We want a flat-deck delivery robot for factories and warehouses. It finds its own way, carries goods on its back, and has a slim mast at the front with a screen and an emergency stop. We sell through dealers, who install and look after the robots themselves, so a technician has to be able to change the battery on site with hand tools. Plan on 300 a year.

It carries 100 kg at 1 m/s and runs 8 hours on a charge. A 600 x 400 mm crate has to fit on the deck, and the full 100 kg may also stand in a 300 mm crate right at the rear edge, centred across. Keep the deck below 250 mm, the whole robot within 850 x 550 x 1250 mm and 65 kg, and let it turn on the spot in a 1 m aisle. Floors are dry indoor concrete with ramps up to 1:12. Loaded and at full speed on the level, it must stop within 0.5 m. With the power off it must stay put on a ramp, yet people must be able to release it and push it by hand. They'll shove it by the head, so 200 N up there must neither bend it nor tip it over. It needs to see at least 240 degrees around itself, whatever is on the deck. Nobody should have to reach below 900 mm for the screen or the stop.

It backs onto the dock we already sell: two sprung contacts, 113.5 and 136 mm above the floor, 43.2 V and 5 A, up to 25 mm off to either side, with infrared guide beams. We're a sheet-metal shop. We won't have moulds or press tools made for a run like this, and two fitters do the final assembly.

---

I aim for 55 kg empty, but my tally of the pieces comes to about 59 kg, so I size the drives for 159 kg laden. On a 1:12 ramp that weight pulls back with 159 x 9.81 x 0.083 = 130 N. Rolling resistance at 1.5 % adds 23 N, so climbing takes 153 N. Pulling away on the level at 0.5 m/s² takes 80 + 23 = 103 N. Stopping from 1 m/s within 0.5 m needs at least 159 N.

**Keeping two driven tyres on the floor**

A steered front wheel that turns the robot about a rear axle 240 mm behind its middle would sweep a circle of about 1.27 m, too much for a 1 m aisle. Two driven wheels at mid-length turn it about its own centre. The rounded corners then sweep 843 mm.

Four casters carry the frame, on 540 x 330 mm. With six wheels, the middle pair can't be rigid. At the foot of a 1:12 ramp the floor drops away below the drive axle by 302 x 238 / 540 / 12 = 11 mm, and rigid wheels would spin in the air. Springing the casters instead would let the deck sink and lean with the load. So the casters are fixed to the frame and each drive wheel rides on its own sprung arm. The arm is 160 mm long and swings 4.5 degrees each way, which gives 12.5 mm. Rubber buffers end the travel.

The pivot sits 58 mm above the floor, behind the wheel. Driving forward therefore unloads the tyre by 58/160 of the thrust, and braking loads it by as much. With 200 N on each tyre and a friction of 0.6, the pair grips with 197 N in a forward start and 306 N in a forward stop. At 150 N a tyre, the start would have only 148 N, less than the ramp needs. At 300 N a tyre, the springs would lift the 579 N empty robot off its casters. So 200 N it is, whatever the load.

The spring has 4 mm wire and 9 coils at about 13 N/mm, and is squeezed from 98 to 72 mm for 345 N. It acts 75 mm from the pivot, which gives 162 N at the tyre; the weight of wheel and arm makes up the rest. An M10 screw sets the preload, 9 N at the tyre per turn.

The wheels are bought 140 mm hub motors, which need no gearbox or chain. Two at 5 N m rated give 10 / 0.07 = 143 N, and at 9 N m peak 257 N. Turning on the spot, laden, needs an estimated 24 N m about the upright axis, still to be tested; rated torque gives 143 x 0.19 = 27 N m. Each hub has a spring-applied brake of 12 N m that closes when power fails. Together they hold 343 N, so on a ramp the tyres set the limit: 197 N nose up against the 130 N pull.

The arm is 12 mm S355 plate on a 16 mm pin in bronze bushes. An aluminium clamp, its slot 0.3 mm shallower than the axle across its flats, squeezes the axle against a pad.

With the full load at the rear edge and the casters swung forward, the front pair still carries 165 N. The rear pair takes 995 N, about 51 kg a caster, against a rating of 150 kg.

**A low deck over a tall battery**

Eight hours suggest 38.4 V and 25 Ah, which is 960 Wh or 120 W on average. Such a pack is about 122 mm high. On a flat floor plate above the casters, its handle would reach 254 mm, over the deck limit. So I fold the 3 mm bottom plate down between the casters, and the deck comes out at 220 mm.

A plain 8 mm deck plate would weigh 21.7 kg. A 2.5 mm deck on 30 x 20 x 2 tubes weighs 6.6 + 4.0 kg. With 490 N in the middle of its 350 mm span, a rail sees 43 N m, or 41 MPa. The rails stand 180 mm apart, so the 150 mm wide battery lifts out between them.

At 300 a year and without moulds or press tools, nearly everything is laser-cut, folded or sawn steel. The frame is welded in jigs and powder coated. The skins are 1.2 mm DC01 with corners bent to 35 mm. Turning and milling are left for pins, bosses, caps, clamps, contact insulators and the deck's edges.

**Seeing out from under the load**

On the deck, a crate would hide the scanner's view. On the front face it would see only 180 degrees. I put it in a slot under the front of the deck, open on three sides from 165 to 196 mm above the floor. The slot's back walls run away from the scanner at about 45 degrees and leave it 269 degrees. The front posts of the frame stand behind those walls. The rear quarter stays blind.

**A mast that people push**

The screen's lower edge is 1,024 mm up, tilted back for a standing reader, with the stop button on top of the head. A push of 200 N acts 803 mm above the mast's foot, so 161 N m. Two folded 1.5 mm channels, welded into a 145 x 30 box, see 26 MPa, where DC01 bears at least 140, and bend about 1.8 mm. Six M4 screws hold the foot to an 8 mm plate in the frame. The front two take about 2 kN each, of the 5.6 kN that class 8.8 bears, and each rail sees 82 N m, or 78 MPa of S235's 235.

**Wiring, stopping, building, opening**

Motor leads leave through the hollow axles and rise in slack loops. The harness runs beside the rails, clear of the battery's way out, and the head's cables climb inside the mast. Driver and computer stand upright on either side of the battery. The stop button has two contacts on separate channels. Either cuts the drives and closes the holding brakes at once.

The fitters bolt casters and trays to the coated frame, pin in the arms, wind down the springs, add the electronics, slide on the skirts from both ends, then fit mast, head, battery and deck. To change the battery, a technician takes out fourteen deck screws, then four strap screws and two plugs. The deck is notched round the mast and carries no cables.

**Against the brief**

- Size: met. 759 mm from charging strips to head, 488 mm over switch knob and lights, 1,120 mm high. Deck at 220 mm: met. Aisle: met for room, 843 mm, or at most 973 mm with the front foot proposed below; the torque for the laden turn is to be tested.
- Mass: not shown yet, 55 kg aimed for and about 59 kg tallied. That leaves 6 kg for the changes below, which have to be weighed.
- Crates: met. 674 x 480 mm is free behind the mast, and the rear-edge load keeps all casters down. "Centred across" still has to be painted on the deck, which the model doesn't show, and marks get missed. The worst case is a 300 mm crate of 100 kg in a rear corner with the drive wheels lifted for pushing, when the casters carry 400 N more. On an uneven floor one caster can then take its whole side's share: 1,560 x 249 / 330 = 1,177 N, about 120 kg. That is too much for an 80 kg caster, so each is rated for 150 kg. The 3 mm shelf above it is to be tested at that load.
- 1 m/s: met on the level. It takes 1 / 0.07 = 14 rad/s; the motors reach 150 / 5 = 30 at 48 V, so about 21 at 33.6 V.
- Ramps: the 153 N climb is 7 % over the motors' rated thrust, well under peak and within the tyres' 197 N. Short ramps are fine; heating on long ones is to be tested.
- Stopping: forward, met for force when the driver brakes. 257 N on 159 kg gives 0.31 m, which leaves 0.19 s to react, still to be measured. If the driver itself failed and the holding brakes waited a second, the robot would roll more than 1 m. So the stop button, or the controller, cuts the drives and closes the brakes at once: 159 / (2 x 306) = 0.26 m, which leaves 0.24 s for closing; that and the linings' wear are to be tested. Backwards the tyres grip with only 197 N, and the view is blind there, so it backs at 0.3 m/s. Stopping for people behind it is missed. Rear sensors must do that, also beside the rear corners, which swing out unseen when it turns; their reach, and the approach to the dock, have to be worked out.
- Holding on a ramp: met at a friction of 0.6.
- Pushing by hand: met while the battery has charge, through a release switch with its own fuse. Let go on a ramp, it would roll off laden with 130 - 23 = 107 N; a guard against that has to be worked out. If the battery has cut out, a charger must feed it. With no power at all it is missed: the springs have to be backed off with the deck removed. So an outside lever must lift both drive wheels without current; its linkage has to be worked out.
- 200 N at the head: strength met, tipping missed. Empty and with its wheels blocked, it tips backwards at about 579 x 0.335 / 1.03 = 188 N, and at about 150 N just after backing, when the casters point forward. Forwards it tips at about 579 x 0.205 / 1.03 = 115 N, and sideways at about 100 N. Some casters lift well before that, because the sprung tyres push the frame up. With 100 kg in mid-deck it doesn't tip over. With that at the rear edge, just after backing, it goes backwards at (579 x 0.271 + 981 x 0.028) / 1.03 = 179 N. Empty, it has to be pushed gently and lengthwise, with the brakes released. Within 65 kg and 550 mm, weight and width give 638 x 0.275 / 1.03 = 170 N sideways at most. So the mast needs a joint at its foot that is stiff lengthwise but springs sideways before the robot tips; its force and swing have to be worked out. Lengthwise, fixed feet just high enough to clear the ramps must catch the robot 390 mm before and behind its centre of gravity, which makes it 790 mm long: 579 x 0.39 / 1.03 = 219 N, less what the tilt onto them costs. The front foot has to hang 185 / 12 = 15 mm clear of the floor, and a sudden push gathers speed over that gap. So the feet's height and reach have to be worked out, and then tested.
- View: met, 269 degrees. Finding its own way: to be tested. Screen and stop: met, lowest at 1,024 mm. Dock: met for the contacts, with strips at both heights that reach 35 mm to either side; 43.2 V is full charge for twelve cells, and 5 A takes 5 hours; guidance by the infrared board behind the rear window is to be tested.
- Eight hours: to be tested. I estimate about 110 W of the 120 W available. Faded to 80 %, the pack gives only 96 W, so one of 29 Ah or a lower draw has to be worked out.
- Battery change with hand tools: met.
- Two fitters: in 220 working days they have 440 / 300 = 1.5 days' work for each robot; to be timed on the first.

I still have to work out six changes: the rear sensors, the lever, the guard against rolling off, the mast's joint, the feet, and a larger battery or lower power draw. The model that follows has none of them. Each one holds up its release.

design.py (build123d, millimetres) builds the pieces and their assembly, and ends with product, the parts list, where each made piece names the folder of its shop programs. Its other words: bodies: what moves as one, the first standing still; joins: how the copies of a body hold; joints: a tree, each at 0 in the pose drawn; stops: copies that meet at the end of a range; rolls: how it runs on the floor; springs: their two ends; cables: drawn only; order: each copy with the way it comes from, and how far; show: about six seconds of the product at work; along: threaded on before the wire is fixed; carries: the load of its use; yearly: how many are made in a year; spec: the ratings, loads, sizes and flows of such a product; drives: what moves each axis; tools: tool points with their payload. Part 1 of 3:

FILE: design.py
"""Flat-deck transport robot with mast, 100 kg. +x is forward, +y its left; the origin is on the floor between the drive wheels."""

import math
from functools import cache

from build123d import *


# Skins and deck
LENGTH, WIDTH, CORNER_R = 720, 480, 35
DECK_TOP, DECK_T = 220, 2.5
DECK_BREAK = 0.4  # chamfer on both of the deck's edges, where hands load it
SKIN_T, SKIRT_LOW, SKIRT_LIP = 1.2, 25, 19
STEP_X, SLOT_FLOOR = 85, 165  # the lidar slot runs from the step to the front
SEAM = 0.2  # butt joint of the two skirts under the step
WALL_GAP = 1  # between the slot's walls and its ceiling, so that they carry no load
SCREW_INSET = 9
FRONT, SIDE = LENGTH / 2, WIDTH / 2
FRAME_TOP = DECK_TOP - DECK_T
EDGE_X, EDGE_Y = FRONT - SCREW_INSET, SIDE - SCREW_INSET
LIGHT_Z, LIGHT_H, LIGHT_RUN, LIGHT_PROUD = 136, 7, 11, 2
LIGHT_LEAD, CABLE_CLIP_X = 3, (-180, -60, 50, 190)  # the lights' leads run along the inside of the skirts
WINDOW_Z, WINDOW_W, WINDOW_H, PANE_T = 188, 35, 33, 2
EMITTER_Z, EMITTER_HOLE = 161.5, 8
STRIP_Z, STRIP_W, STRIP_H, STRIP_T, STRIP_PROUD = (136, 113.5), 71, 10, 0.8, 7.5
STRIP_BOW_R, STRIP_SLANT = 160, 10
INSULATOR_W, INSULATOR_H, INSULATOR_T, INSULATOR_STUD_Y, INSULATOR_HOLE, NOTCH_W = 110, 11.5, 10, 47, 6.5, 4  # behind the wall
SWITCH_X, SWITCH_D, SWITCH_Z, SOCKET_D, SOCKET_Z = -300, 22, 162, 16, 192  # on the left side
RELEASE_X, RELEASE_FLAT = -249, 10  # the brakes' release switch, beside the main switch

# Welded frame
PAN_T, PAN_HALF, PAN_W = 3, 195, 470  # bottom plate, stepped up at both ends into shelves
WHEEL_NOTCH = 136  # the wheels go in from the sides
SHELF_END, SHELF_LIP, GUSSET_X, GUSSET_Y = 334, 20, 265, 90
TENON_L, SLOT_PLAY = 20, 0.3  # tabs and slots that place flat parts for welding
TUBE_W, TUBE_H, TUBE_WALL, TUBE_R = 30, 20, 2, 3
RAIL_Y, RAIL_REAR, RAIL_FRONT = 105, -340, 338
POST_X, FRONT_POST_Y, REAR_POST_Y = 220, 72, 100  # the front posts stand in the lidar's blind wedge
CROSS_X = (-325, -250, POST_X)
OUTRIGGER_X, OUTRIGGER_L = range(-250, 291, 135), 98
MAST_PLATE_T, MAST_PLATE_L, RIVET_HOLE = 8, 100, 5
PAN_LOW = SKIRT_LOW + SKIN_T
PAN_TOP = PAN_LOW + PAN_T
RAIL_LOW, RAIL_IN, RAIL_OUT = FRAME_TOP - TUBE_H, RAIL_Y - TUBE_W / 2, RAIL_Y + TUBE_W / 2
SLOT_TOP = RAIL_LOW - SKIN_T

# Casters
CASTER_X, CASTER_Y, CASTER_HOLES = 270, 165, (45, 71)
CASTER_H, CASTER_D, CASTER_W, CASTER_TRAIL, CASTER_PLATE_T = 100, 75, 32, 32, 3
WELD_NUT_HOLE, WELD_NUT_COLLAR = 10.5, 0.9  # DIN 929 M8
SHELF_TOP = CASTER_H + PAN_T

# Drive modules. The frame stands on its four casters. Each drive wheel rides on a swing arm, follows the floor by 12 either way,
# and is pressed on it with 200 N by a spring, wherever the load lies.
WHEEL_D, WHEEL_W, WHEEL_Y = 140, 46, 190  # 5.5 inch hub motor
AXLE_D, AXLE_FLATS = 16, 13
ARM_Y, ARM_T, ARM_EYE, HORN_W = 157, 12, 24, 20
PIVOT_X, PIVOT_Z, ARM_SWING = -160, 58, 4.5  # low and far back, so that driving takes little load off the tyre
SPRING_X, SPRING_D, SPRING_WIRE, SPRING_COILS, SPRING_FREE, SPRING_L = -85, 32, 4, 9, 98, 72  # 13 N/mm, 345 N as fitted
SEAT_W, SEAT_T, TONGUE_H = 34, 4, 10  # the spring stands on a seat, round a tongue of the arm
CAP_D, SPIGOT_D, SPIGOT_H, CAP_HOLE, CAP_DEPTH = 34, 23.5, 12, 10.5, 10
PRELOAD_D, PRELOAD_L, SPRING_PLATE_EDGE, SPRING_PLATE_LAP = 10, 60, 20, 20  # a turn of the screw adds 9 N at the tyre
PIN_D, PIN_PLAY, PIN_HEAD_D, PIN_HEAD_H = 16, 0.04, 24, 4
CLIP_D, CLIP_GROOVE_D, CLIP_T = 23, 12, 1.3  # DIN 6799 12
BUSH_D, BUSH_L, BUSH_FLANGE, END_PLAY = 20, 16, 2, 0.5  # ISO 2795
BOSS_D, BOSS_SHOULDER_D = 30, 34
BRACKET_W, BRACKET_WALL, BRACKET_R, LEAD_IN = 40, 3, 6, 0.5
CLAMP_L, CLAMP_W, CLAMP_H, CLAMP_GAP, CLAMP_HOLES = 50, 60, 22, 0.3, (34, 16)
PLATE_T = 8
BUFFER_D, BUFFER_H, BUFFER_STUD = 25, 20, 12
AXLE_Z = WHEEL_D / 2
ARM_LOW = AXLE_Z + AXLE_FLATS / 2
CLAMP_Y, BRACKET_Y = ARM_Y + (ARM_T - CLAMP_W) / 2, RAIL_IN + BRACKET_W / 2
BOSS_L = 2 * (ARM_Y - RAIL_IN - BRACKET_W - END_PLAY - BUSH_FLANGE)
PIN_GRIP = BRACKET_W + BOSS_L + 2 * (BUSH_FLANGE + END_PLAY)
PIN_L = PIN_GRIP + 5
ARM_BACK = PIVOT_Z + ARM_EYE
SPRING_LOW = ARM_BACK + SEAT_T
SPRING_TOP = SPRING_LOW + SPRING_L

# Battery and electronics
BATTERY_X, BATTERY_L, BATTERY_W, BATTERY_H = -10, 320, 150, 122
TRAY_T, TRAY_WALL, PAD_T = 1.5, 30, 2
STRAP_Y, STRAP_W, STRAP_H, SPACER_H, FOAM_T = 60, 26, 11, 130, 8  # the foam is squeezed by a quarter
BAY_X, BAY_Y, BOARD_TRAY_L, BOARD_TRAY_FOOT = 112, 84, 156, 58  # driver and computer stand left and right of the battery
UNIT_Z, UNIT_HOLES, DRIVER_SIZE, COMPUTER_SIZE = 85, (70, 140), (97, 130, 31), (100, 124, 36)
RESISTOR_X, RESISTOR_Y = -222, -170  # on the rear shelf, which cools it, well away from the battery
RESISTOR_SIZE, RESISTOR_HOLES, RESISTOR_TAG = (50, 15, 15), (40, 22), 10
CUT_OUT_D, CUT_OUT_H, CUT_OUT_L, CUT_OUT_TAG_Z = 16, 12, 30, 10
RADIO_X, RADIO_Y, RADIO_SIZE, RADIO_HOLES = 274, 80, (54, 44, 20), 36
GYRO_X, GYRO_SIZE, GYRO_HOLES = 176, (28, 36, 16), 48
EAR_T, SOCKET_L = 3, 6  # mounting ears and sockets of the bought units
LIDAR_X, LIDAR_W, LIDAR_BASE_H, LIDAR_CAP_H, LIDAR_Z, LIDAR_HOLES, LIDAR_BRACKET_T = 322, 50, 42, 30, 121, 36, 2
LIDAR_CORNER, LIDAR_RIBS, LIDAR_RIB_PITCH = 4, 9, 4.5
SPEAKER_X, SPEAKER_Y, SPEAKER_D, SPEAKER_RIM, SPEAKER_HOLES = 308, 93, 46, 4, 44
PCB_T, POWER_X, POWER_SIZE, POWER_POST_H = 1.6, -262, (100, 160), 10
DOCK_Z, DOCK_SIZE, DOCK_POST_Y, DOCK_POST_H = 173, (68, 42), 28, 9
BATTERY_LOW = PAN_TOP + TRAY_T + PAD_T
STRAP_LOW = PAN_TOP + TRAY_T + SPACER_H
TRAY_HALF = BATTERY_W / 2 + 1 + TRAY_T
LANE_PITCH, LANES, LANE_OFF = 4.5, 10, 5  # the harness runs in lanes, one under another, round the battery's way out
POWER_Z = CASTER_H + POWER_POST_H
WALL_SLOPE = 0.97  # the slot's walls run from the steps to just behind the lidar, which sees 269 degrees between them

# Mast and head; in the head x runs out through the screen and z up its face
MAST_X, MAST_W, MAST_D, MAST_T = 342, 145, 30, 1.5
FOOT_W, FOOT_D, FOOT_T = 180, 46, 6
GROMMET, FOOT_GAP = (16, 42), 1.5
HEAD_X, HEAD_Z, HEAD_TILT = 364.5, 978.5, 32.5
HEAD_W, HEAD_H, HEAD_D, BACK_T = 196, 137, 33, 2
TOP_T, TOP_LOW, TOP_HIGH = 3, 6, 60
SCREEN_Z, SCREEN_OPENING, SCREEN_SIZE = 77.5, (155, 88), (6, 165, 100)
GASKET_T, GASKET_GAP = 3, 2  # foam, squeezed by a third
CAMERA_OPENING, CAMERA_SIZE, CAMERA_HOLE_X, CAMERA_HOLES = (12, 76), (18, 80, 19), 14, 50
TAB_Y, TAB_Z, TAB_W, TAB_T = 88, 98, 11, 4
BUTTON_X, STOP_Y, STOP_D, STOP_FLAT, START_Y, START_D = 13, 74, 16, 7, -85, 12
DISPLAY_Z, DISPLAY_SIZE, DISPLAY_HOLES, DISPLAY_POST_H = 98, (116, 48), (106, 38), 6
SMA_HOLE, SMA_THREAD = 6.5, 6.35  # SMA bulkhead, 1/4-36 thread
ANTENNA_X, ANTENNA_Y, ANTENNA_TAB, HEAD_ANTENNA, ANTENNA_SWING = 348, 99, 8, (90, 8), 16
RETAINER_POST_H = GASKET_GAP + SCREEN_SIZE[0]
SCREEN_BACK = HEAD_D - SKIN_T - RETAINER_POST_H
CAMERA_LOW = SKIN_T + PANE_T + 0.3
CAMERA_TOP = CAMERA_LOW + CAMERA_SIZE[2]
HEAD = Location((HEAD_X, 0, HEAD_Z), (0, -HEAD_TILT, 0))

CLEAR = {3: 3.4, 4: 4.5, 5: 5.5, 6: 6.6, 8: 9}  # clearance holes
CLINCH_HOLE = {3: 4.2, 4: 5.4}  # self-clinching nuts and standoffs
SINK_D = {3: 6.8, 4: 9}  # for ISO 10642
SIDES = (1, -1)  # left, right
UP, DOWN, AHEAD, BACK, LEFT, RIGHT = (0, 0, 1), (0, 0, -1), (1, 0, 0), (-1, 0, 0), (0, 1, 0), (0, -1, 0)
ON = (Align.CENTER, Align.CENTER, Align.MIN)
UNDER = (Align.CENTER, Align.CENTER, Align.MAX)


def paired(*spots):
    """Each (x, y) on the left, then on the right."""
    return [(x, s * y) for x, y in spots for s in SIDES]


def on_wall(y):
    """The place on a back wall of the slot at that y."""
    return STEP_X - 1 + WALL_SLOPE * (SIDE - abs(y)), y


def grid(x, y, pitch):
    """Four holes about (x, y)."""
    return [(x + i * pitch[0] / 2, y + j * pitch[1] / 2) for i in SIDES for j in SIDES]


def lane(k):
    return RAIL_LOW - LANE_OFF - k * LANE_PITCH


def buffer_seat(x, z, swing):
    """The place on a swing arm that comes to lie level at (x, z) when the arm has swung down so far."""
    return Location((PIVOT_X, 0, PIVOT_Z), (0, -swing, 0)) * Pos(x - PIVOT_X, 0, z - PIVOT_Z)


# Hole patterns
BUFFER_SEATS = [buffer_seat(OUTRIGGER_X[2], RAIL_LOW - BUFFER_H, -ARM_SWING), buffer_seat(SPRING_X, PAN_TOP + BUFFER_H, ARM_SWING) * Rot(180, 0, 0)]
POSTS = [Pos(*spot) for spot in paired((POST_X, FRONT_POST_Y))] + [Location(spot, 90) for spot in paired((-POST_X, REAR_POST_Y))]
CASTERS = paired((CASTER_X, CASTER_Y), (-CASTER_X, CASTER_Y))
CASTER_BOLTS = [spot for x, y in CASTERS for spot in grid(x, y, CASTER_HOLES)]
SPRINGS = paired((SPRING_X, ARM_Y))
SKIRT_BOLTS = paired(*[(x, SIDE - 12) for x in (-175, 76, 110, 175)])
DECK_TO_SKIRT = paired((77, EDGE_Y), (-312, EDGE_Y), (-EDGE_X, 195))
DECK_TO_CROSS = paired((-331, 20))
DECK_TO_OUTRIGGER = paired((OUTRIGGER_X[3], 184))
DECK_TO_CEILING = paired((305, EDGE_Y))
DECK_TO_PLATE = paired((266, 70))
DECK_BOLTS = DECK_TO_SKIRT + DECK_TO_CROSS + DECK_TO_OUTRIGGER + DECK_TO_CEILING + DECK_TO_PLATE
FLOOR_BOLTS = paired((105, EDGE_Y), (312, EDGE_Y), (EDGE_X, 85))
BRACKET_BOLTS = paired((EDGE_X, 195))
FOOT_BOLTS = paired((320, 25), (320, 84), (352.5, 84))
TRAY_BOLTS = grid(BATTERY_X, 0, (BATTERY_L + 24, 2 * STRAP_Y))
BAY_BOLTS = paired(*[(BAY_X + s * (BOARD_TRAY_L / 2 - 12), BAY_Y + BOARD_TRAY_FOOT - 8) for s in SIDES])
RESISTOR_BOLTS = grid(0, 0, RESISTOR_HOLES)[::3]
SPEAKERS = paired((SPEAKER_X, SPEAKER_Y))
SPEAKER_BOLTS = [spot for x, y in SPEAKERS for spot in grid(x, y, (SPEAKER_HOLES,) * 2)]
RADIO_BOLTS = paired(*[(RADIO_X + s * RADIO_HOLES / 2, RADIO_Y) for s in SIDES])
GYRO_BOLTS = paired((GYRO_X, GYRO_HOLES / 2))
LIDAR_BOLTS = grid(LIDAR_X, 0, (LIDAR_HOLES,) * 2)
LIDAR_FEET = paired((304, 44), (320, 44))
POWER_HOLES = [(x, y) for x in (-43, 43) for y in (-73, 0, 73)]
LUG_BOLTS, PLATE_BOLTS = ([(s * 81, z) for s in SIDES] for z in (18.5, 44))  # the lower pair holds the shell as well
HEAD_BOLTS = LUG_BOLTS + PLATE_BOLTS
RETAINER_BOLTS = grid(0, 60, (178, 40))
POWER_PLUGS = {  # middles of the power board's plugs
    "battery": (34, 42), "switch": (-38, 43), "drive": (34, 22), "resistor": (42, -12), "socket": (-28, 73), "strips": (-42, 60),
    "stop": (-4, 74), "halt": (18, 74), "head": (8, 74), "computer": (44, -30), "control": (17, -74), "gauge": (44, -42), "dock": (-10, -74),
    "left brake": (29, 74), "right brake": (30, -74), "left light": (-17, 74), "right light": (-24, -74), "release": (RELEASE_X - POWER_X, 66.5)}
DOCK_HOLES, DOCK_PLUG = [(s * DOCK_POST_Y, 5) for s in SIDES], (27, -12)


def folded(path, t, r=None):
    """Section of a sheet of thickness t that lies left of the path, folded with inside radius r at each corner."""
    points = [Vector(p) for p in path]
    lefts = [Vector(a.Y - b.Y, b.X - a.X).normalized() for a, b in zip(points, points[1:])]
    mitres = [lefts[0], *[(m + n) / (1 + m.dot(n)) for m, n in zip(lefts, lefts[1:])], lefts[-1]]
    others = [p + m * t for p, m in zip(points, mitres)]
    face = Face(Wire.make_polygon(points + others[::-1]))
    for p, q, m, n in zip(points[1:], others[1:], lefts, lefts[1:]):
        for corner, radius in zip((q, p) if m.cross(n).Z > 0 else (p, q), (r or t, (r or t) + t)):
            face = face.fillet_2d(radius, [face.vertices().sort_by_distance(corner)[0]])
    return face


def fold_lip(start, end, toward, into, width, relief=SKIN_T):
    """Folds a lip from the skin's edge start-end. toward: where the lip points; into: from the edge into the skin."""
    start, end = Vector(start), Vector(end)
    plane = Plane((start + end) / 2, x_dir=toward, z_dir=Vector(toward).cross(Vector(into)))
    half, root = (end - start).length / 2, 2.5 * SKIN_T
    notch = Face(Wire.make_polygon([(-1, -1), (SKIN_T + 1, -1), (SKIN_T + 1, root), (-1, root)]))
    extrude(plane * notch, half + relief, both=True, mode=Mode.SUBTRACT)
    extrude(plane * folded([(0, root), (0, 0), (width, 0)], SKIN_T), half, both=True)


def bore(plane, spots, d, depth):
    """Holes that reach depth to each side of the plane."""
    with Locations(*[plane.location * Pos(*spot) for spot in spots]):
        Cylinder(d / 2, 2 * depth, mode=Mode.SUBTRACT)


def pivot_bore(d, near, far):
    """A reamed hole between two mouths, with a lead-in at each."""
    way = Vector(far) - Vector(near)
    with Locations(Plane(near, z_dir=-way), Plane(far, z_dir=way)):
        CounterSinkHole(d / 2, d / 2 + LEAD_IN, depth=way.length / 2, counter_sink_angle=90)


def rivet_holes(spots):
    """Seats of flush rivet nuts in a tube's top wall, drilled in the welded frame from one jig."""
    with Locations(*[(x, y, TUBE_H / 2) for x, y in spots]):
        CounterSinkHole(RIVET_HOLE / 2, RIVET_HOLE / 2 + 0.5, depth=TUBE_WALL + 1, counter_sink_angle=90)


def level(z):
    return Plane.XY.offset(z)


def tube_section(w, h, wall=TUBE_WALL, r=TUBE_R):
    with BuildSketch() as section:
        RectangleRounded(w, h, r)
        RectangleRounded(w - 2 * wall, h - 2 * wall, r - wall, mode=Mode.SUBTRACT)
    return section.sketch


def plan(start, end, inset=0, wall=None):
    """The robot's outline between two values of x, filled, or as a wall."""
    with BuildSketch() as outline:
        RectangleRounded(LENGTH - 2 * inset, WIDTH - 2 * inset, CORNER_R - inset)
        if wall:
            RectangleRounded(LENGTH - 2 * wall, WIDTH - 2 * wall, CORNER_R - wall, mode=Mode.SUBTRACT)
        with Locations(((start + end) / 2, 0)):
            Rectangle(end - start, 2 * WIDTH, mode=Mode.INTERSECT)
    return outline.sketch


def turned(profile):
    """Half section through the z axis, from (radius, z) corners."""
    return Face(Wire.make_polygon([(r, 0, z) for r, z in profile]))


# ---------------------------------------------------------------- frame

@cache
def make_bottom_plate():
    half = [(SHELF_END, SHELF_TOP - SHELF_LIP), (SHELF_END, SHELF_TOP), (PAN_HALF, SHELF_TOP), (PAN_HALF, PAN_TOP)]
    with BuildPart() as plate:
        extrude(Plane.XZ * folded(half + [(-x, z) for x, z in half[::-1]], PAN_T), PAN_W / 2, both=True)
        with BuildSketch(level(PAN_LOW)):  # room for the drive wheels
            with Locations(*paired((0, SIDE))):
                RectangleRounded(WHEEL_NOTCH, 2 * (SIDE - WHEEL_Y) + WHEEL_W + 10, 6)
        extrude(amount=PAN_T, mode=Mode.SUBTRACT)
        pan, shelf = level(PAN_TOP), level(SHELF_TOP)
        with BuildSketch(shelf):  # the welding jig's plugs reach through these windows into the posts; the gussets' tabs go into the slots
            with Locations(*POSTS):
                RectangleRounded(TUBE_H - 2 * TUBE_WALL, TUBE_W - 2 * TUBE_WALL, TUBE_R - TUBE_WALL)
            with Locations(*paired((GUSSET_X, GUSSET_Y), (-GUSSET_X, GUSSET_Y))):
                Rectangle(TENON_L + SLOT_PLAY, PAN_T + SLOT_PLAY)
        with BuildSketch(pan):
            with Locations(*paired((PIVOT_X, BRACKET_Y))):
                RectangleRounded(BRACKET_W - 2 * BRACKET_WALL, BRACKET_W - 2 * BRACKET_WALL, BRACKET_R - BRACKET_WALL)
        extrude(amount=-PAN_T, mode=Mode.SUBTRACT)
        bore(pan, SKIRT_BOLTS + TRAY_BOLTS + BAY_BOLTS + GYRO_BOLTS, CLINCH_HOLE[4], PAN_T)
        bore(shelf, [(RESISTOR_X - across, RESISTOR_Y + along) for along, across in RESISTOR_BOLTS], CLINCH_HOLE[3], PAN_T)
        bore(shelf, CASTER_BOLTS, WELD_NUT_HOLE, PAN_T)
        bore(shelf, RADIO_BOLTS, CLEAR[3], PAN_T)
        bore(shelf, LIDAR_FEET, CLEAR[4], PAN_T)
        bore(shelf, [(POWER_X + x, y) for x, y in POWER_HOLES], CLINCH_HOLE[3], PAN_T)
    return plate.part


@cache
def make_gusset():
    long, high, nib = SHELF_END - PAN_HALF - 4 * PAN_T, CASTER_H - PAN_LOW - 3 * PAN_T, 2 * PAN_T
    with BuildPart() as gusset:
        with BuildSketch(Plane.XZ):
            Polygon((nib, 0), (0, -nib), (0, -high), (2 * nib, -high), (long, -2 * nib), (long, 0), align=None)
            with Locations((GUSSET_X - PAN_HALF - PAN_T, 0)):
                Rectangle(TENON_L, 2 * PAN_T - 1)
        extrude(amount=PAN_T / 2, both=True)
    return gusset.part


@cache
def make_skirt_bracket():
    """Stands on the front shelf's lip and carries the front skirt's nose."""
    top = SLOT_FLOOR - 2 * SKIN_T
    with BuildPart() as bracket:
        extrude(Plane.XZ * folded([(EDGE_X + 5.5, top), (SHELF_END, top), (SHELF_END, SHELF_TOP - SHELF_LIP)], PAN_T), 10, both=True)
        bore(level(top), [(EDGE_X, 0)], CLINCH_HOLE[3], PAN_T)
    return bracket.part


@cache
def make_post():
    with BuildPart() as post:
        extrude(tube_section(TUBE_H, TUBE_W), RAIL_LOW - SHELF_TOP)
    return post.part


@cache
def make_rail():
    with BuildPart() as rail:
        extrude(Plane.YZ * tube_section(TUBE_W, TUBE_H), RAIL_FRONT - RAIL_REAR)
    return rail.part


@cache
def make_cross_tube():
    with BuildPart() as tube:
        extrude(Plane.XZ * tube_section(TUBE_W, TUBE_H), RAIL_IN, both=True)
        rivet_holes([(x - CROSS_X[0], y) for x, y in DECK_TO_CROSS])
    return tube.part


@cache
def make_outrigger():
    with BuildPart() as tube:
        extrude(Plane.XZ * tube_section(TUBE_W, TUBE_H), -OUTRIGGER_L)
        rivet_holes([(0, DECK_TO_OUTRIGGER[0][1] - RAIL_OUT)])
    return tube.part


@cache
def make_mast_plate():
    with BuildPart() as plate:
        with BuildSketch():
            with Locations((FRONT - 2 - MAST_PLATE_L / 2, 0)):
                Rectangle(MAST_PLATE_L, 2 * RAIL_IN)
            with Locations((MAST_X, 0)):
                SlotOverall(GROMMET[1], GROMMET[0], rotation=90, mode=Mode.SUBTRACT)
        extrude(amount=MAST_PLATE_T)
        bore(Plane.XY, FOOT_BOLTS, 4, MAST_PLATE_T)
        bore(Plane.XY, DECK_TO_PLATE, 3, MAST_PLATE_T)
    return plate.part


@cache
def make_pivot_bracket():
    """A square post from the bottom plate up to the rail; the pivot pin sits in both its walls."""
    with BuildPart() as bracket:
        extrude(level(PAN_TOP) * tube_section(BRACKET_W, BRACKET_W, BRACKET_WALL, BRACKET_R), RAIL_LOW - PAN_TOP)
        pivot_bore(PIN_D, *[(0, s * BRACKET_W / 2, PIVOT_Z) for s in SIDES])
    return bracket.part


@cache
def make_spring_plate():
    """Laps under a rail and an outrigger, and is tapped for the screw that preloads the spring."""
    back, inner = OUTRIGGER_X[1] + TUBE_W / 2 - SPRING_PLATE_LAP - SPRING_X, RAIL_OUT - SPRING_PLATE_LAP - ARM_Y
    with BuildPart() as plate:
        with BuildSketch():
            with Locations((back, inner)):
                RectangleRounded(SPRING_PLATE_EDGE - back, SPRING_PLATE_EDGE - inner, 4, align=(Align.MIN, Align.MIN))
        extrude(amount=PLATE_T / 2, both=True)
        bore(Plane.XY, [(0, 0)], PRELOAD_D, PLATE_T)
    return plate.part


# ---------------------------------------------------------------- drive modules

@cache
def make_swing_arm():
    """It stands on the axle pad, with a horn for the bump buffer above that, and the droop buffer under the spring's tongue."""
    axle_top, nose = ARM_LOW + PLATE_T, CLAMP_L / 2
    horn, foot = [[(p.X, p.Z) for p in ((seat * Pos(s * HORN_W / 2, 0)).position for s in SIDES)] for seat in BUFFER_SEATS]
    neck, belly = (SPRING_X + SEAT_W / 2 + ARM_T, ARM_BACK), (-2 * nose, PIVOT_Z)
    with BuildPart() as arm:
        with BuildSketch(Plane.XZ) as side:
            Polygon(*horn, neck, (PIVOT_X, ARM_BACK), (PIVOT_X, PIVOT_Z - ARM_EYE), *foot[::-1], belly, (-nose, ARM_LOW), (-nose, axle_top), (nose, axle_top), align=None)
            fillet([side.vertices().sort_by_distance(corner)[0] for corner in (neck, belly)], ARM_T)
            with Locations((SPRING_X, ARM_BACK)):
                Rectangle(TENON_L, SEAT_T + TONGUE_H, align=(Align.CENTER, Align.MIN))
            chamfer(side.vertices().filter_by_position(Axis.X, SPRING_X - TENON_L, SPRING_X + TENON_L).group_by(Axis.Y)[-1], 2)
            with Locations((PIVOT_X, PIVOT_Z)):
                Circle(ARM_EYE)
                Circle((BOSS_D + SLOT_PLAY) / 2, mode=Mode.SUBTRACT)
        extrude(amount=ARM_T / 2, both=True)
        with Locations(*BUFFER_SEATS):
            Hole(3, BUFFER_STUD + 2)
    return arm.part


@cache
def make_pivot_boss():
    """Its shoulder places it in the arm; the bushes' seat is reamed after welding."""
    half, r, shoulder = BOSS_L / 2, BOSS_D / 2, BOSS_SHOULDER_D / 2
    with BuildPart() as boss:
        revolve(turned([(0, -half), (shoulder, -half), (shoulder, -ARM_T / 2), (r, -ARM_T / 2), (r, half - 1), (r - 1, half), (0, half)]), Axis.Z)
        pivot_bore(BUSH_D, (0, 0, half), (0, 0, -half))
    return boss.part


@cache
def make_axle_pad():
    with BuildPart() as plate:
        Box(CLAMP_L, CLAMP_W, PLATE_T, align=ON)
        bore(Plane.XY, grid(0, 0, CLAMP_HOLES), CLEAR[6], PLATE_T)
    return plate.part


@cache
def make_spring_seat():
    with BuildPart() as seat:
        with BuildSketch():
            RectangleRounded(SEAT_W, SEAT_W, 12)
            Rectangle(TENON_L + SLOT_PLAY, ARM_T + SLOT_PLAY, mode=Mode.SUBTRACT)
        extrude(amount=SEAT_T)
    return seat.part


@cache
def make_suspension_spring():
    with BuildPart() as spring:
        Cylinder(SPRING_D / 2, SPRING_L, align=ON)
        bore(Plane.XY, [(0, 0)], SPRING_D - 2 * SPRING_WIRE, SPRING_L)
    return spring.part


@cache
def make_spring_cap():
    """Its spigot centres the spring; the preload screw bears on the floor of its hole, below the spring's end, so it can't cock."""
    r, rim = SPIGOT_D / 2, CAP_D / 2
    with BuildPart() as cap:
        revolve(turned([(0, -SPIGOT_H), (r - 1, -SPIGOT_H), (r, 1 - SPIGOT_H), (r, 0), (rim, 0), (rim, SEAT_T), (0, SEAT_T)]), Axis.Z)
        with Locations((0, 0, SEAT_T)):
            CounterSinkHole(CAP_HOLE / 2, CAP_HOLE / 2 + LEAD_IN, depth=CAP_DEPTH, counter_sink_angle=90)
    return cap.part


@cache
def make_axle_clamp():
    """Its slot is shallower than the axle's flats, so the four screws squeeze the axle against the pad."""
    with BuildPart() as clamp:
        Box(CLAMP_L, CLAMP_W, CLAMP_H, align=UNDER)
        Box(AXLE_D + 0.1, CLAMP_W, AXLE_FLATS - CLAMP_GAP, align=UNDER, mode=Mode.SUBTRACT)
        chamfer(clamp.edges().filter_by(Axis.Y).group_by(Axis.Z)[-1].sort_by(Axis.X)[1:3], 0.5)
        bore(Plane.XY, grid(0, 0, CLAMP_HOLES), 6, CLAMP_H)
    return clamp.part


@cache
def make_pivot_pin():
    r, head, groove = (PIN_D - PIN_PLAY) / 2, PIN_HEAD_D / 2, PIN_GRIP + CLIP_T + 0.05
    with BuildPart() as pin:
        revolve(turned([(0, -PIN_HEAD_H), (head, -PIN_HEAD_H), (head, 0), (r, 0), (r, PIN_GRIP), (CLIP_GROOVE_D / 2, PIN_GRIP),
                        (CLIP_GROOVE_D / 2, groove), (r, groove), (r, PIN_L), (0, PIN_L)]), Axis.Z)
        chamfer(pin.edges().filter_by(GeomType.CIRCLE).sort_by(Axis.Z)[-1], 0.8)
        fillet(pin.edges().filter_by(GeomType.CIRCLE).group_by(Axis.Z)[1].sort_by(SortBy.RADIUS)[0], LEAD_IN)
    return pin.part


# ---------------------------------------------------------------- battery, trays and boards

@cache
def make_battery_tray():
    stop, lip = BATTERY_L / 2 + 1 + TRAY_T, 84
    with BuildPart() as tray:
        extrude(Plane.YZ * folded([(-TRAY_HALF, TRAY_WALL), (-TRAY_HALF, 0), (TRAY_HALF, 0), (TRAY_HALF, TRAY_WALL)], TRAY_T), BATTERY_L / 2 + 20, both=True)
        for s in SIDES:  # a lip at each end stops the battery; the ears beside it take the spacers
            with Locations((s * (stop + 15), 0)):
                Box(42, lip + 4, 4 * TRAY_T, mode=Mode.SUBTRACT)
            extrude(Rot(0, 0, 90 - 90 * s) * (Plane.XZ * folded([(stop - 6, 0), (stop, 0), (stop, 16)], TRAY_T)), lip / 2, both=True)
        bore(Plane.XY, [(x - BATTERY_X, y) for x, y in TRAY_BOLTS], CLEAR[4], TRAY_T)
    return tray.part


def pad(length, width, t):
    with BuildPart() as cushion:
        with BuildSketch():
            RectangleRounded(length, width, 4)
        extrude(amount=t)
    return cushion.part


@cache
def make_battery_pad():
    return pad(BATTERY_L - 12, BATTERY_W - 6, PAD_T)


@cache
def make_strap_pad():
    return pad(BATTERY_L / 2, STRAP_W - 6, FOAM_T)


@cache
def make_battery_strap():
    """A channel from spacer to spacer; with both straps off the battery lifts straight out between the rails."""
    half, holes = STRAP_W / 2, [(x - BATTERY_X, 0) for x, _ in TRAY_BOLTS[::2]]
    with BuildPart() as strap:
        extrude(Plane.YZ * folded([(-half, STRAP_H), (-half, 0), (half, 0), (half, STRAP_H)], TRAY_T), holes[0][0] + 8, both=True)
        bore(Plane.XY, holes, CLEAR[4], TRAY_T)
    return strap.part


@cache
def make_board_tray():
    """An angle that holds the driver, or the computer, upright with its sockets on top."""
    top = UNIT_Z + UNIT_HOLES[0] / 2 + 12
    with BuildPart() as tray:
        extrude(Plane.YZ * folded([(BAY_Y, top), (BAY_Y, PAN_TOP), (BAY_Y + BOARD_TRAY_FOOT, PAN_TOP)], TRAY_T), BOARD_TRAY_L / 2, both=True)
        bore(level(PAN_TOP), [(x - BAY_X, y) for x, y in BAY_BOLTS[::2]], CLEAR[4], TRAY_T)
        bore(Plane.XZ.offset(-BAY_Y), grid(0, UNIT_Z, UNIT_HOLES[::-1]), CLINCH_HOLE[4], TRAY_T)
    return tray.part


@cache
def make_lidar_bracket():
    half = [(-LIDAR_FEET[0][1] - 8, SHELF_TOP), (-LIDAR_W / 2 - 3, SHELF_TOP), (-LIDAR_W / 2 - 3, LIDAR_Z - LIDAR_BRACKET_T)]
    with BuildPart() as bracket:
        extrude(Plane.YZ.offset(LIDAR_X) * folded(half + [(-y, z) for y, z in half[::-1]], LIDAR_BRACKET_T), LIDAR_W / 2, both=True)
        bore(level(LIDAR_Z), LIDAR_BOLTS, CLEAR[3], LIDAR_BRACKET_T)
        bore(level(SHELF_TOP), LIDAR_FEET, CLINCH_HOLE[4], LIDAR_BRACKET_T)
    return bracket.part


def bare_board(size, holes):
    with BuildSketch() as outline:
        RectangleRounded(*size, 3)
        with Locations(*holes):
            Circle(1.6, mode=Mode.SUBTRACT)
    return outline.sketch


@cache
def make_power_board():
    with BuildPart() as board:
        extrude(bare_board(POWER_SIZE, POWER_HOLES), PCB_T)
        bore(Plane(Vector(POWER_PLUGS["switch"])), paired((3.2, 6.2)), 3, PCB_T)  # the pegs of the main switch's plug
    return board.part


@cache
def make_dock_board():
    with BuildPart() as board:
        extrude(bare_board(DOCK_SIZE, DOCK_HOLES), PCB_T)
        bore(Plane.XY, [(s * 1.27, EMITTER_Z - DOCK_Z) for s in SIDES], 0.9, PCB_T)  # the emitter's leads
    return board.part


# ---------------------------------------------------------------- skins and deck

def skirt_lips(end, top):
    """Lips and light slots of the skirt at that end (1 front, -1 rear)."""
    straight_x, straight_y = FRONT - CORNER_R - SKIN_T, SIDE - CORNER_R - SKIN_T
    seam = STEP_X + end * SEAM / 2
    for s in SIDES:
        fold_lip((seam, s * SIDE, top), (end * straight_x, s * SIDE, top), (0, -s, 0), DOWN, SKIRT_LIP)
        fold_lip((seam, s * SIDE, SKIRT_LOW), (end * PAN_HALF, s * SIDE, SKIRT_LOW), (0, -s, 0), UP, SKIRT_LIP)
        with Locations((end * FRONT, s * SIDE, LIGHT_Z)):
            Box(2 * (CORNER_R + LIGHT_RUN), 2 * (CORNER_R + LIGHT_RUN), LIGHT_H + 0.4, mode=Mode.SUBTRACT)
    fold_lip((end * FRONT, -straight_y, top), (end * FRONT, straight_y, top), (-end, 0, 0), DOWN, SKIRT_LIP)
    fold_lip((end * FRONT, -straight_y, SKIRT_LOW), (end * FRONT, straight_y, SKIRT_LOW), (-end, 0, 0), UP, SKIRT_LIP)
    bore(level(SKIRT_LOW), SKIRT_BOLTS, CLEAR[5], SKIN_T)  # oversize for M4, to set the seam


@cache
def make_rear_skirt():
    with BuildPart() as skirt:
        extrude(level(SKIRT_LOW) * plan(-FRONT, STEP_X - SEAM / 2, wall=SKIN_T), FRAME_TOP - SKIRT_LOW)
        skirt_lips(-1, FRAME_TOP)
        bore(level(FRAME_TOP), DECK_TO_SKIRT, CLINCH_HOLE[3], SKIN_T)
        with BuildSketch(Plane.YZ.offset(-FRONT)):
            with Locations((0, WINDOW_Z)):
                RectangleRounded(WINDOW_W, WINDOW_H, 2.5)
            with Locations((0, EMITTER_Z)):
                Circle(EMITTER_HOLE / 2)
            with Locations(*[(0, z) for z in STRIP_Z]):
                Rectangle(STRIP_W + 3.5, INSULATOR_H + 0.6)
        extrude(amount=SKIN_T, mode=Mode.SUBTRACT)
        with BuildSketch(Plane.XZ.offset(-SIDE)):  # the flat keeps the release switch from turning
            with Locations((RELEASE_X, SWITCH_Z)):
                Circle((SWITCH_D + 0.3) / 2)
            split(bisect_by=Plane.XZ.offset(-SWITCH_Z - RELEASE_FLAT - 0.15))
        extrude(amount=SKIN_T, mode=Mode.SUBTRACT)
        bore(Plane.XZ.offset(-SIDE), [(SWITCH_X, SWITCH_Z)], SWITCH_D + 0.3, SKIN_T)
        bore(Plane.XZ.offset(-SIDE), [(SWITCH_X, SOCKET_Z)], SOCKET_D + 0.3, SKIN_T)
    return skirt.part


@cache
def make_front_skirt():
    top = SLOT_FLOOR - SKIN_T
    with BuildPart() as skirt:
        extrude(level(SKIRT_LOW) * plan(STEP_X + SEAM / 2, FRONT, wall=SKIN_T), top - SKIRT_LOW)
        skirt_lips(1, top)
        bore(level(top), FLOOR_BOLTS, CLINCH_HOLE[3], SKIN_T)
        bore(level(top), BRACKET_BOLTS, CLEAR[4], SKIN_T)
        with Locations((LIDAR_X, 0, top)):
            Box(LIDAR_W + 4, LIDAR_W + 3, 4 * SKIN_T, mode=Mode.SUBTRACT)
    return skirt.part


@cache
def make_slot_floor():
    low, half, nose = SLOT_FLOOR - SKIN_T, LIDAR_W / 2 + 1.5, LIDAR_X + LIDAR_W / 2 + 2
    with BuildPart() as floor:
        with BuildSketch(level(low)) as outline:
            add(plan(STEP_X + SEAM / 2, FRONT))
            Polygon(on_wall(-SIDE), on_wall(-half), (nose, -half), (nose, half), on_wall(half), on_wall(SIDE), align=None, mode=Mode.SUBTRACT)
            fillet([outline.vertices().sort_by_distance(corner)[0] for corner in paired((nose, half))], LIDAR_CORNER + 1)
            with Locations(*SPEAKERS):
                Circle(SPEAKER_D / 2, mode=Mode.SUBTRACT)
        extrude(amount=SKIN_T)
        for s in SIDES:  # the slot's two back walls
            outer, inner = on_wall(s * (SIDE - 2.5)), on_wall(s * (half + 6))
            fold_lip((*outer, low), (*inner, low), UP, Vector(1, s * WALL_SLOPE).normalized(), SLOT_TOP - WALL_GAP - low, relief=10)
        bore(level(low), FLOOR_BOLTS + SPEAKER_BOLTS, CLEAR[3], SKIN_T)
        bore(level(low), BRACKET_BOLTS, CLEAR[4], SKIN_T)  # oversize for M3, to set the seam
    return floor.part


@cache
def make_slot_ceiling():
    with BuildPart() as ceiling:
        with BuildSketch():
            add(plan(STEP_X + SEAM / 2, FRONT, inset=SKIN_T))
            Polygon(*[on_wall(y) for y in (-SIDE, -40, 40, SIDE)], align=None, mode=Mode.SUBTRACT)
        extrude(amount=SKIN_T)
        bore(Plane.XY, DECK_TO_CEILING, CLEAR[3], SKIN_T)
    return ceiling.part


@cache
def make_deck_rim():
    with BuildPart() as rim:
        extrude(plan(STEP_X + SEAM / 2, FRONT, wall=SKIN_T), FRAME_TOP - SLOT_TOP)
    return rim.part


@cache
def make_deck(broken=True):
    with BuildPart() as deck:
        with BuildSketch():
            RectangleRounded(LENGTH, WIDTH, CORNER_R)
            with Locations((FRONT, 0)):  # notched round the mast's foot and the antenna tabs, so the deck lifts off by itself
                RectangleRounded(2 * (FOOT_D + FOOT_GAP), FOOT_W + 2 * FOOT_GAP, 3, mode=Mode.SUBTRACT)
                RectangleRounded(2 * (FRONT - ANTENNA_X + ANTENNA_TAB + FOOT_GAP), 2 * (ANTENNA_Y + ANTENNA_TAB + FOOT_GAP), 3, mode=Mode.SUBTRACT)
        extrude(amount=-DECK_T)
        if broken:
            chamfer(deck.edges().filter_by(Plane.XY), DECK_BREAK)
        with Locations(*DECK_BOLTS):
            CounterSinkHole(CLEAR[3] / 2, SINK_D[3] / 2, counter_sink_angle=90)
    return deck.part


def bow(inset, depth):
    """Plan of a charging strip's outside, less inset, from its crown to x = depth; the wall's outer face is x = 0."""
    slant, half, radius = math.radians(STRIP_SLANT), STRIP_W / 2 - inset, STRIP_BOW_R - inset
    x, y = STRIP_BOW_R - STRIP_PROUD - radius * math.cos(slant), radius * math.sin(slant)
    shoulder = x + (half - y) * math.tan(slant)
    with BuildSketch() as outline:
        with BuildLine():
            ThreePointArc((x, y), (inset - STRIP_PROUD, 0), (x, -y))
            Polyline((x, -y), (shoulder, -half), (depth, -half), (depth, half), (shoulder, half), (x, y))
        make_face()
        fillet(outline.vertices().group_by(Axis.X)[1], 2 - inset)
    return outline.sketch


@cache
def make_charging_strip():
    with BuildPart() as strip:
        extrude(bow(0, 2.5) - bow(STRIP_T, 5), STRIP_H / 2, both=True)
    return strip.part


@cache
def make_contact_insulator():
    with BuildPart() as insulator:
        with BuildSketch():
            with Locations((SKIN_T, 0)):
                Rectangle(INSULATOR_T, INSULATOR_W, align=(Align.MIN, Align.CENTER))
            with Locations(*paired((SKIN_T, STRIP_W / 2 - STRIP_T + NOTCH_W / 2))):  # room for the strip's ends
                SlotOverall(2 * NOTCH_W, NOTCH_W, mode=Mode.SUBTRACT)
        extrude(amount=INSULATOR_H / 2, both=True)
        extrude(bow(STRIP_T, SKIN_T), INSULATOR_H / 2, both=True)
        bore(Plane.YZ, [(s * INSULATOR_STUD_Y, 0) for s in (-1, 0, 1)], INSULATOR_HOLE, 2 * INSULATOR_T)
    return insulator.part


def pane(length, width):
    with BuildPart() as acrylic:
        with BuildSketch():
            RectangleRounded(length, width, 3)
        extrude(amount=PANE_T)
    return acrylic.part


@cache
def make_rear_window():
    return pane(WINDOW_W + 10, WINDOW_H + 10)


# ---------------------------------------------------------------- mast and head

def mast_top(x):
    """Height above the foot at which the mast meets the underside of its slanted top plate."""
    tilt = math.radians(HEAD_TILT)
    return HEAD_Z - DECK_TOP - FOOT_T + ((HEAD_X - MAST_X - x) * math.cos(tilt) - TOP_T) / math.sin(tilt)


def mast_half(end):
    """The front (1) or back (-1) channel; the web ends square, the flanks follow the slant."""
    face, flank, half = end * MAST_D / 2, end * (MAST_D / 2 - 2 * MAST_T), end * MAST_W / 2
    web_top = min(mast_top(face), mast_top(flank))
    side = [(0, 0), (face + end, 0), (face + end, web_top), (flank, web_top), (flank, mast_top(flank)), (0, mast_top(0))]
    with BuildPart() as channel:
        extrude(folded([(0, -half), (face, -half), (face, half), (0, half)], MAST_T), mast_top(-MAST_D), dir=UP)
        extrude(turned(dict.fromkeys(side)), MAST_W, both=True, mode=Mode.INTERSECT)
    return channel.part


@cache
def make_mast_front():
    return mast_half(1)


@cache
def make_mast_back():
    return mast_half(-1)


def foot_plan(margin):
    with BuildSketch() as outline:
        with Locations((FRONT - FOOT_D / 2, 0)):
            RectangleRounded(FOOT_D, FOOT_W, 3)
        with Locations((MAST_X, 0)):
            SlotOverall(GROMMET[1] + margin, GROMMET[0] + margin, rotation=90, mode=Mode.SUBTRACT)
    return outline.sketch


@cache
def make_mast_foot():
    with BuildPart() as foot:
        extrude(foot_plan(5), FOOT_T)
        with Locations(*[(x, y, FOOT_T) for x, y in FOOT_BOLTS]):
            CounterSinkHole(CLEAR[4] / 2, SINK_D[4] / 2, counter_sink_angle=90)
    return foot.part


@cache
def make_mast_packer():
    """Fills the deck's notch under the foot; a tab on each side carries an antenna."""
    root = ANTENNA_X - ANTENNA_TAB
    with BuildPart() as packer:
        with BuildSketch():
            add(foot_plan(0))
            with Locations(*paired(((root + FRONT) / 2, ANTENNA_Y - ANTENNA_TAB))):
                RectangleRounded(FRONT - root, 4 * ANTENNA_TAB, 2)
        extrude(amount=DECK_T)
        bore(Plane.XY, FOOT_BOLTS, CLEAR[4], DECK_T)
        bore(Plane.XY, paired((ANTENNA_X, ANTENNA_Y)), SMA_HOLE, DECK_T)
    return packer.part


@cache
def make_mast_top_plate():
    with BuildPart() as plate:
        with BuildSketch(Plane.YZ) as outline:
            with Locations((0, TOP_LOW)):
                Rectangle(MAST_W, TOP_HIGH - TOP_LOW, align=(Align.CENTER, Align.MIN))
            chamfer(outline.vertices().group_by(Axis.Y)[-1], 4)
            with Locations((0, (HEAD_BOLTS[0][1] + HEAD_BOLTS[-1][1]) / 2)):  # ears for the head's screws
                RectangleRounded(173, 38, 4)
            with Locations((0, 39)):  # cable way
                RectangleRounded(44, 24, 6, mode=Mode.SUBTRACT)
        extrude(amount=-TOP_T)
        bore(Plane.YZ, HEAD_BOLTS, CLEAR[4], TOP_T)
    return plate.part


@cache
def make_head_back_plate():
    with BuildPart() as plate:
        with BuildSketch(Plane.YZ):
            with Locations((0, HEAD_H / 2)):
                RectangleRounded(HEAD_W - 2 * SKIN_T - 0.8, HEAD_H - 2 * SKIN_T - 0.8, 1)
            with Locations((0, 41)):  # cable way
                RectangleRounded(44, 26, 6, mode=Mode.SUBTRACT)
        extrude(amount=BACK_T)
        bore(Plane.YZ, PLATE_BOLTS, CLINCH_HOLE[4], BACK_T)
        bore(Plane.YZ, LUG_BOLTS, CLEAR[4], BACK_T)
        bore(Plane.YZ, [(s * TAB_Y, TAB_Z) for s in SIDES], CLEAR[3], BACK_T)
        bore(Plane.YZ, [(s * HEAD_ANTENNA[0], HEAD_ANTENNA[1]) for s in SIDES], SMA_HOLE, BACK_T)
    return plate.part


@cache
def make_head_shell():
    # A folded pan. Its four corner seams are TIG welded and ground flush before coating, and drawn unwelded
    half, bend = HEAD_W / 2, 2 * SKIN_T
    with BuildPart() as shell:
        extrude(level(bend) * folded([(0, -half), (HEAD_D, -half), (HEAD_D, half), (0, half)], SKIN_T), HEAD_H - 2 * bend, dir=UP)
        extrude(Plane.XZ * folded([(0, 0), (HEAD_D, 0), (HEAD_D, HEAD_H), (0, HEAD_H)], SKIN_T), half - bend, both=True)
        for s in SIDES:  # the flanks close the corners but for a bend relief
            with Locations((0, s * (half - SKIN_T / 2), 0)):
                Box(HEAD_D - bend - 0.3, SKIN_T, HEAD_H, align=(Align.MIN, Align.CENTER, Align.MIN))
        with Locations((0, 0, SKIN_T / 2), (0, 0, HEAD_H - SKIN_T / 2)):
            Box(HEAD_D - bend - 0.3, HEAD_W - bend - 0.5, SKIN_T, align=(Align.MIN, Align.CENTER, Align.CENTER))
        with Locations((HEAD_D, 0, SCREEN_Z)):
            Box(bend, *SCREEN_OPENING, mode=Mode.SUBTRACT)
        with BuildSketch():
            with Locations((HEAD_D / 2, 0)):
                RectangleRounded(*CAMERA_OPENING, 2)
        extrude(amount=SKIN_T, mode=Mode.SUBTRACT)
        with BuildSketch(level(HEAD_H)):  # the flat keeps the stop button from turning when it is reset
            with Locations((BUTTON_X, STOP_Y)):
                Circle((STOP_D + 0.3) / 2)
            split(bisect_by=Plane.XZ.offset(-STOP_Y - STOP_FLAT - 0.15))
        extrude(amount=-SKIN_T, mode=Mode.SUBTRACT)
        bore(level(HEAD_H), [(BUTTON_X, START_Y)], START_D + 0.3, SKIN_T)
    return shell.part

def shell_lug(y, d):
    """Stands in from the shell's flank, on the back plate, and is tapped at y."""
    with BuildPart() as lug:
        with BuildSketch(Plane.YZ.offset(BACK_T)) as outline:
            with Locations((y - 5, 0)):
                Rectangle(HEAD_W / 2 - SKIN_T - y + 5, TAB_W, align=(Align.MIN, Align.CENTER))
            fillet(outline.vertices().group_by(Axis.X)[0], 2)
        extrude(amount=TAB_T)
        bore(Plane.YZ.offset(BACK_T), [(y, 0)], d, TAB_T)
    return lug.part


@cache
def make_head_tab():
    return shell_lug(TAB_Y, 3)


@cache
def make_head_lug():
    return shell_lug(LUG_BOLTS[0][0], 4)


@cache
def make_screen_gasket():
    with BuildPart() as gasket:
        with BuildSketch():
            RectangleRounded(*SCREEN_SIZE[1:], 1)
            RectangleRounded(SCREEN_OPENING[0] + 1, SCREEN_OPENING[1] + 1, 1, mode=Mode.SUBTRACT)
        extrude(amount=GASKET_T)
    return gasket.part


@cache
def make_screen_retainer():
    """Presses the screen on its gasket; carries the display board, and on its lip the camera."""
    root = CAMERA_TOP + 4 * SKIN_T
    half = [(36, root), (94, root + 6), (94, 87), (62, 87), (62, 124)]
    with BuildPart() as retainer:
        with BuildSketch(Plane.YZ.offset(SCREEN_BACK)):
            Polygon(*half, *[(-y, z) for y, z in half[::-1]], align=None)
            with Locations((-35, 55)):  # way for the screen's flat cable
                RectangleRounded(40, 14, 3, mode=Mode.SUBTRACT)
        extrude(amount=-SKIN_T)
        extrude(Plane.XZ * folded([(8, CAMERA_TOP), (SCREEN_BACK, CAMERA_TOP), (SCREEN_BACK, root)], SKIN_T), half[0][0], both=True)
        bore(Plane.YZ.offset(SCREEN_BACK), RETAINER_BOLTS, CLEAR[3], SKIN_T)
        bore(Plane.YZ.offset(SCREEN_BACK), grid(0, DISPLAY_Z, DISPLAY_HOLES), CLINCH_HOLE[3], SKIN_T)
        bore(level(CAMERA_TOP), paired((CAMERA_HOLE_X, CAMERA_HOLES / 2)), CLEAR[3], SKIN_T)
    return retainer.part


@cache
def make_camera_window():
    return pane(CAMERA_OPENING[0] + 10, CAMERA_OPENING[1] + 10)


# ---------------------------------------------------------------- bought units

AXLE_SHOULDER = ARM_Y + ARM_T / 2 - WHEEL_Y  # along the motor's axis, which points outboard
AXLE_END = AXLE_SHOULDER - CLAMP_W - 2
HUB_R, HUB_BEARING, HUB_BEARING_Z = 58, (17, 35, 10), (-22, 9)  # 6003 2RS
WEB_Z, BRAKE_R, LINING_Z, LINING_T, BRAKE_GAP = -8, (23, 37), (9.2, 12.4), 1.5, 0.1


@cache
def make_motor_stator():
    """Hollow axle with two flats, the wound stator and the encoder's pick-up."""
    seat = HUB_BEARING[0] / 2
    with BuildPart() as stator:
        revolve(turned([(5.2, AXLE_END), (AXLE_D / 2, AXLE_END), (AXLE_D / 2, AXLE_SHOULDER), (11, AXLE_SHOULDER), (11, -24), (seat, -24), (seat, -11),
                        (24, -11), (24, -16), (48, -16), (48, -11), (50, -11), (50, 11), (48, 11), (48, 16), (38, 16), (38, WEB_Z), (14, WEB_Z), (14, 8), (seat, 8),
                        (seat, 18.5), (0, 18.5), (0, -12), (5.2, -12)]), Axis.Z)
        with Locations(*[(0, s * (AXLE_FLATS / 2 + 2), AXLE_SHOULDER) for s in SIDES]):
            Box(AXLE_D, 4, 2 * CLAMP_W, align=UNDER, mode=Mode.SUBTRACT)
        with PolarLocations(49, 18):
            Box(6, 2.5, 24, mode=Mode.SUBTRACT)
    return stator.part


@cache
def make_brake_magnet():
    """Coil, springs, armature, middle plate and counter plate on the stator's web, drawn released. Without current the springs clamp both linings."""
    inner, outer = BRAKE_R
    with BuildPart() as magnet:
        add(Pos(0, 0, WEB_Z) * sleeve(2 * inner, 2 * outer, LINING_Z[-1] + LINING_T + BRAKE_GAP + 2 - WEB_Z))
        with Locations(*[(0, 0, z - BRAKE_GAP) for z in LINING_Z]):
            Cylinder(outer - 2, LINING_T + 2 * BRAKE_GAP, align=ON, mode=Mode.SUBTRACT)
    return magnet.part


@cache
def make_brake_lining():
    """It slides on splines of the rotor's hub, which are not drawn"""
    with BuildPart() as lining:
        with BuildSketch():
            Circle(BRAKE_R[1] - 3)
            Circle(BRAKE_R[0] - 1, mode=Mode.SUBTRACT)
        extrude(amount=LINING_T)
    return lining.part


@cache
def make_motor_rotor():
    """Magnet ring between two covers."""
    half, seat = WHEEL_W / 2, HUB_BEARING[1] / 2
    with BuildPart() as rotor:
        revolve(turned([(10, -half), (HUB_R, -half), (HUB_R, half), (48, half), (45, half - 2), (24, half - 2), (21, half + 1), (0, half + 1), (0, 20), (14, 20), (14, 19),
                        (seat, 19), (seat, 9), (22, 9), (22, 17), (54, 17), (54, 12), (50.6, 12), (50.6, -12), (54, -12), (54, -18), (22, -18), (22, -12),
                        (seat, -12), (seat, -22), (10, -22)]), Axis.Z)
    return rotor.part


@cache
def make_motor_bearing():
    with BuildPart() as bearing:
        Cylinder(HUB_BEARING[1] / 2, HUB_BEARING[2], align=ON)
        bore(Plane.XY, [(0, 0)], HUB_BEARING[0] + 0.06, HUB_BEARING[2])
    return bearing.part


@cache
def make_tyre():
    with BuildPart() as tyre:
        Cylinder(WHEEL_D / 2, WHEEL_W)
        fillet(tyre.edges().filter_by(GeomType.CIRCLE), 7)
        bore(Plane.XY, [(0, 0)], 2 * HUB_R, WHEEL_W)
    return tyre.part


CASTER_AXLE = (-CASTER_TRAIL, 0, CASTER_D / 2 - CASTER_H)


@cache
def make_caster_plate():
    with BuildPart() as plate:
        with BuildSketch():
            RectangleRounded(CASTER_HOLES[0] + 19, CASTER_HOLES[1] + 21, 8)
        extrude(amount=-CASTER_PLATE_T)
        revolve(turned([(0, -1), (27, -1), (27, -7), (24, -10), (6, -10), (6, -17.2), (11, -17.2), (10, -20), (0, -20)]), Axis.Z)  # raceway and king pin
        bore(Plane.XY, grid(0, 0, CASTER_HOLES), CLEAR[8], CASTER_PLATE_T)
    return plate.part


@cache
def make_caster_fork():
    x, _, z = CASTER_AXLE
    inner = CASTER_W / 2 + 0.5
    with BuildPart() as fork:
        revolve(turned([(6.05, -10.05), (26, -10.05), (28, -13), (28, -17), (6.05, -17)]), Axis.Z)
        with BuildSketch(Plane.XZ.offset(inner), Plane.XZ.offset(-inner - 3)):
            Polygon((19, -16), (-19, -16), (x - 10, z + 4), (x + 9, z - 6), align=None)
            with Locations((x, z)):
                Circle(11)
        extrude(amount=3)
        with Locations(Location(CASTER_AXLE, (90, 0, 0))):
            Cylinder(4, 2 * inner + 6)
            with Locations((0, 0, inner + 5), (0, 0, -inner - 5)):
                Cylinder(7, 4)
    return fork.part


@cache
def make_caster_wheel():
    with BuildPart() as wheel:
        tread = (CASTER_D - CASTER_W) / 2
        with BuildSketch(Plane.XZ):  # a fully round tread swivels on a point
            Rectangle(tread, CASTER_W, align=(Align.MIN, Align.CENTER))
            with Locations((tread, 0)):
                Circle(CASTER_W / 2)
        revolve(axis=Axis.Z)
        for s in SIDES:
            revolve(turned([(11, s * CASTER_W / 2), (13, s * 8), (20, s * 8), (22, s * CASTER_W / 2)]), Axis.Z, mode=Mode.SUBTRACT)
        bore(Plane.XY, [(0, 0)], 8.1, CASTER_W)
    return wheel.part


@cache
def make_bush():
    r, flange = BUSH_D / 2 + 0.015, BUSH_D / 2 + 2
    with BuildPart() as bush:
        revolve(turned([(PIN_D / 2, BUSH_FLANGE), (flange, BUSH_FLANGE), (flange, 0), (r, 0), (r, BUSH_FLANGE - BUSH_L + 0.5),
                        (r - 0.5, BUSH_FLANGE - BUSH_L), (PIN_D / 2, BUSH_FLANGE - BUSH_L)]), Axis.Z)
    return bush.part


@cache
def make_buffer():
    with BuildPart() as buffer:
        Cylinder(BUFFER_D / 2, BUFFER_H, align=ON)
        Cylinder(3, BUFFER_STUD, align=UNDER)
    return buffer.part


BATTERY_PLUG, GAUGE_PLUG = ((-BATTERY_L / 2 - SOCKET_L, POWER_PLUGS[name][1], BATTERY_H - 10) for name in ("battery", "gauge"))
XT60_PITCH, MEGA_FIT_PITCH, PH_PITCH = 7.2, 5.7, 2


@cache
def make_battery():
    with BuildPart() as battery:
        Box(BATTERY_L, BATTERY_W, BATTERY_H, align=ON)
        fillet(battery.edges().filter_by(Axis.Z), 6)
        for spot, size in ((BATTERY_PLUG, (8.2, 16)), (GAUGE_PLUG, (10, 7))):  # XT60, and the management board's CAN socket
            with Locations(spot):
                Box(SOCKET_L, *size, align=(Align.MIN, Align.CENTER, Align.CENTER))
        handle = [(-70, BATTERY_H), (-55, BATTERY_H + 25), (55, BATTERY_H + 25), (70, BATTERY_H)]
        extrude(Plane.XZ.offset(12) * Pos(0, -2) * folded(handle, 3, 10), 24, dir=LEFT)
    return battery.part


LOW_PORT, HIGH_PORT = 10, 24  # above a unit's base
DRIVER_PORTS = dict(zip(("left encoder", "left phases", "halt", "drive", "right phases", "right encoder", "bus"), range(-54, 55, 18)))  # from the back
COMPUTER_PORTS = {name: (11 * (k - 5), (LOW_PORT, HIGH_PORT)[k % 2]) for k, name in enumerate((  # from the back, in two rows
    "computer", "control", "network", "camera", "bus", "lidar", "left radio", "right radio", "left speaker", "right speaker", "gyro"))}


def cased(size, holes, fins=0):
    """An electronic unit's case on a base with ears, with cooling fins on top."""
    length, width, height = size
    Box(*size, align=ON)
    Box(max(length, 2 * max(x for x, _ in holes) + 10), max(width, 2 * max(y for _, y in holes) + 10), EAR_T, align=ON)
    bore(Plane.XY, holes, CLEAR[4], EAR_T)
    if fins:
        with Locations((0, 0, height)), GridLocations(0, width / fins, 1, fins - 1):
            Box(length, width / fins - 3, 5, align=UNDER, mode=Mode.SUBTRACT)


def sockets(spots, size):
    with Locations(*spots):
        Box(*size)


@cache
def make_motor_driver():
    with BuildPart() as driver:
        cased(DRIVER_SIZE, grid(0, 0, UNIT_HOLES), fins=14)
        sockets([(DRIVER_SIZE[0] / 2, along, LOW_PORT) for along in DRIVER_PORTS.values()], (2 * SOCKET_L, 16, 9))
    return driver.part


@cache
def make_computer():
    with BuildPart() as computer:
        cased(COMPUTER_SIZE, grid(0, 0, UNIT_HOLES), fins=12)
        sockets([(COMPUTER_SIZE[0] / 2, -along, high) for along, high in COMPUTER_PORTS.values()], (2 * SOCKET_L, 13, 9))
    return computer.part
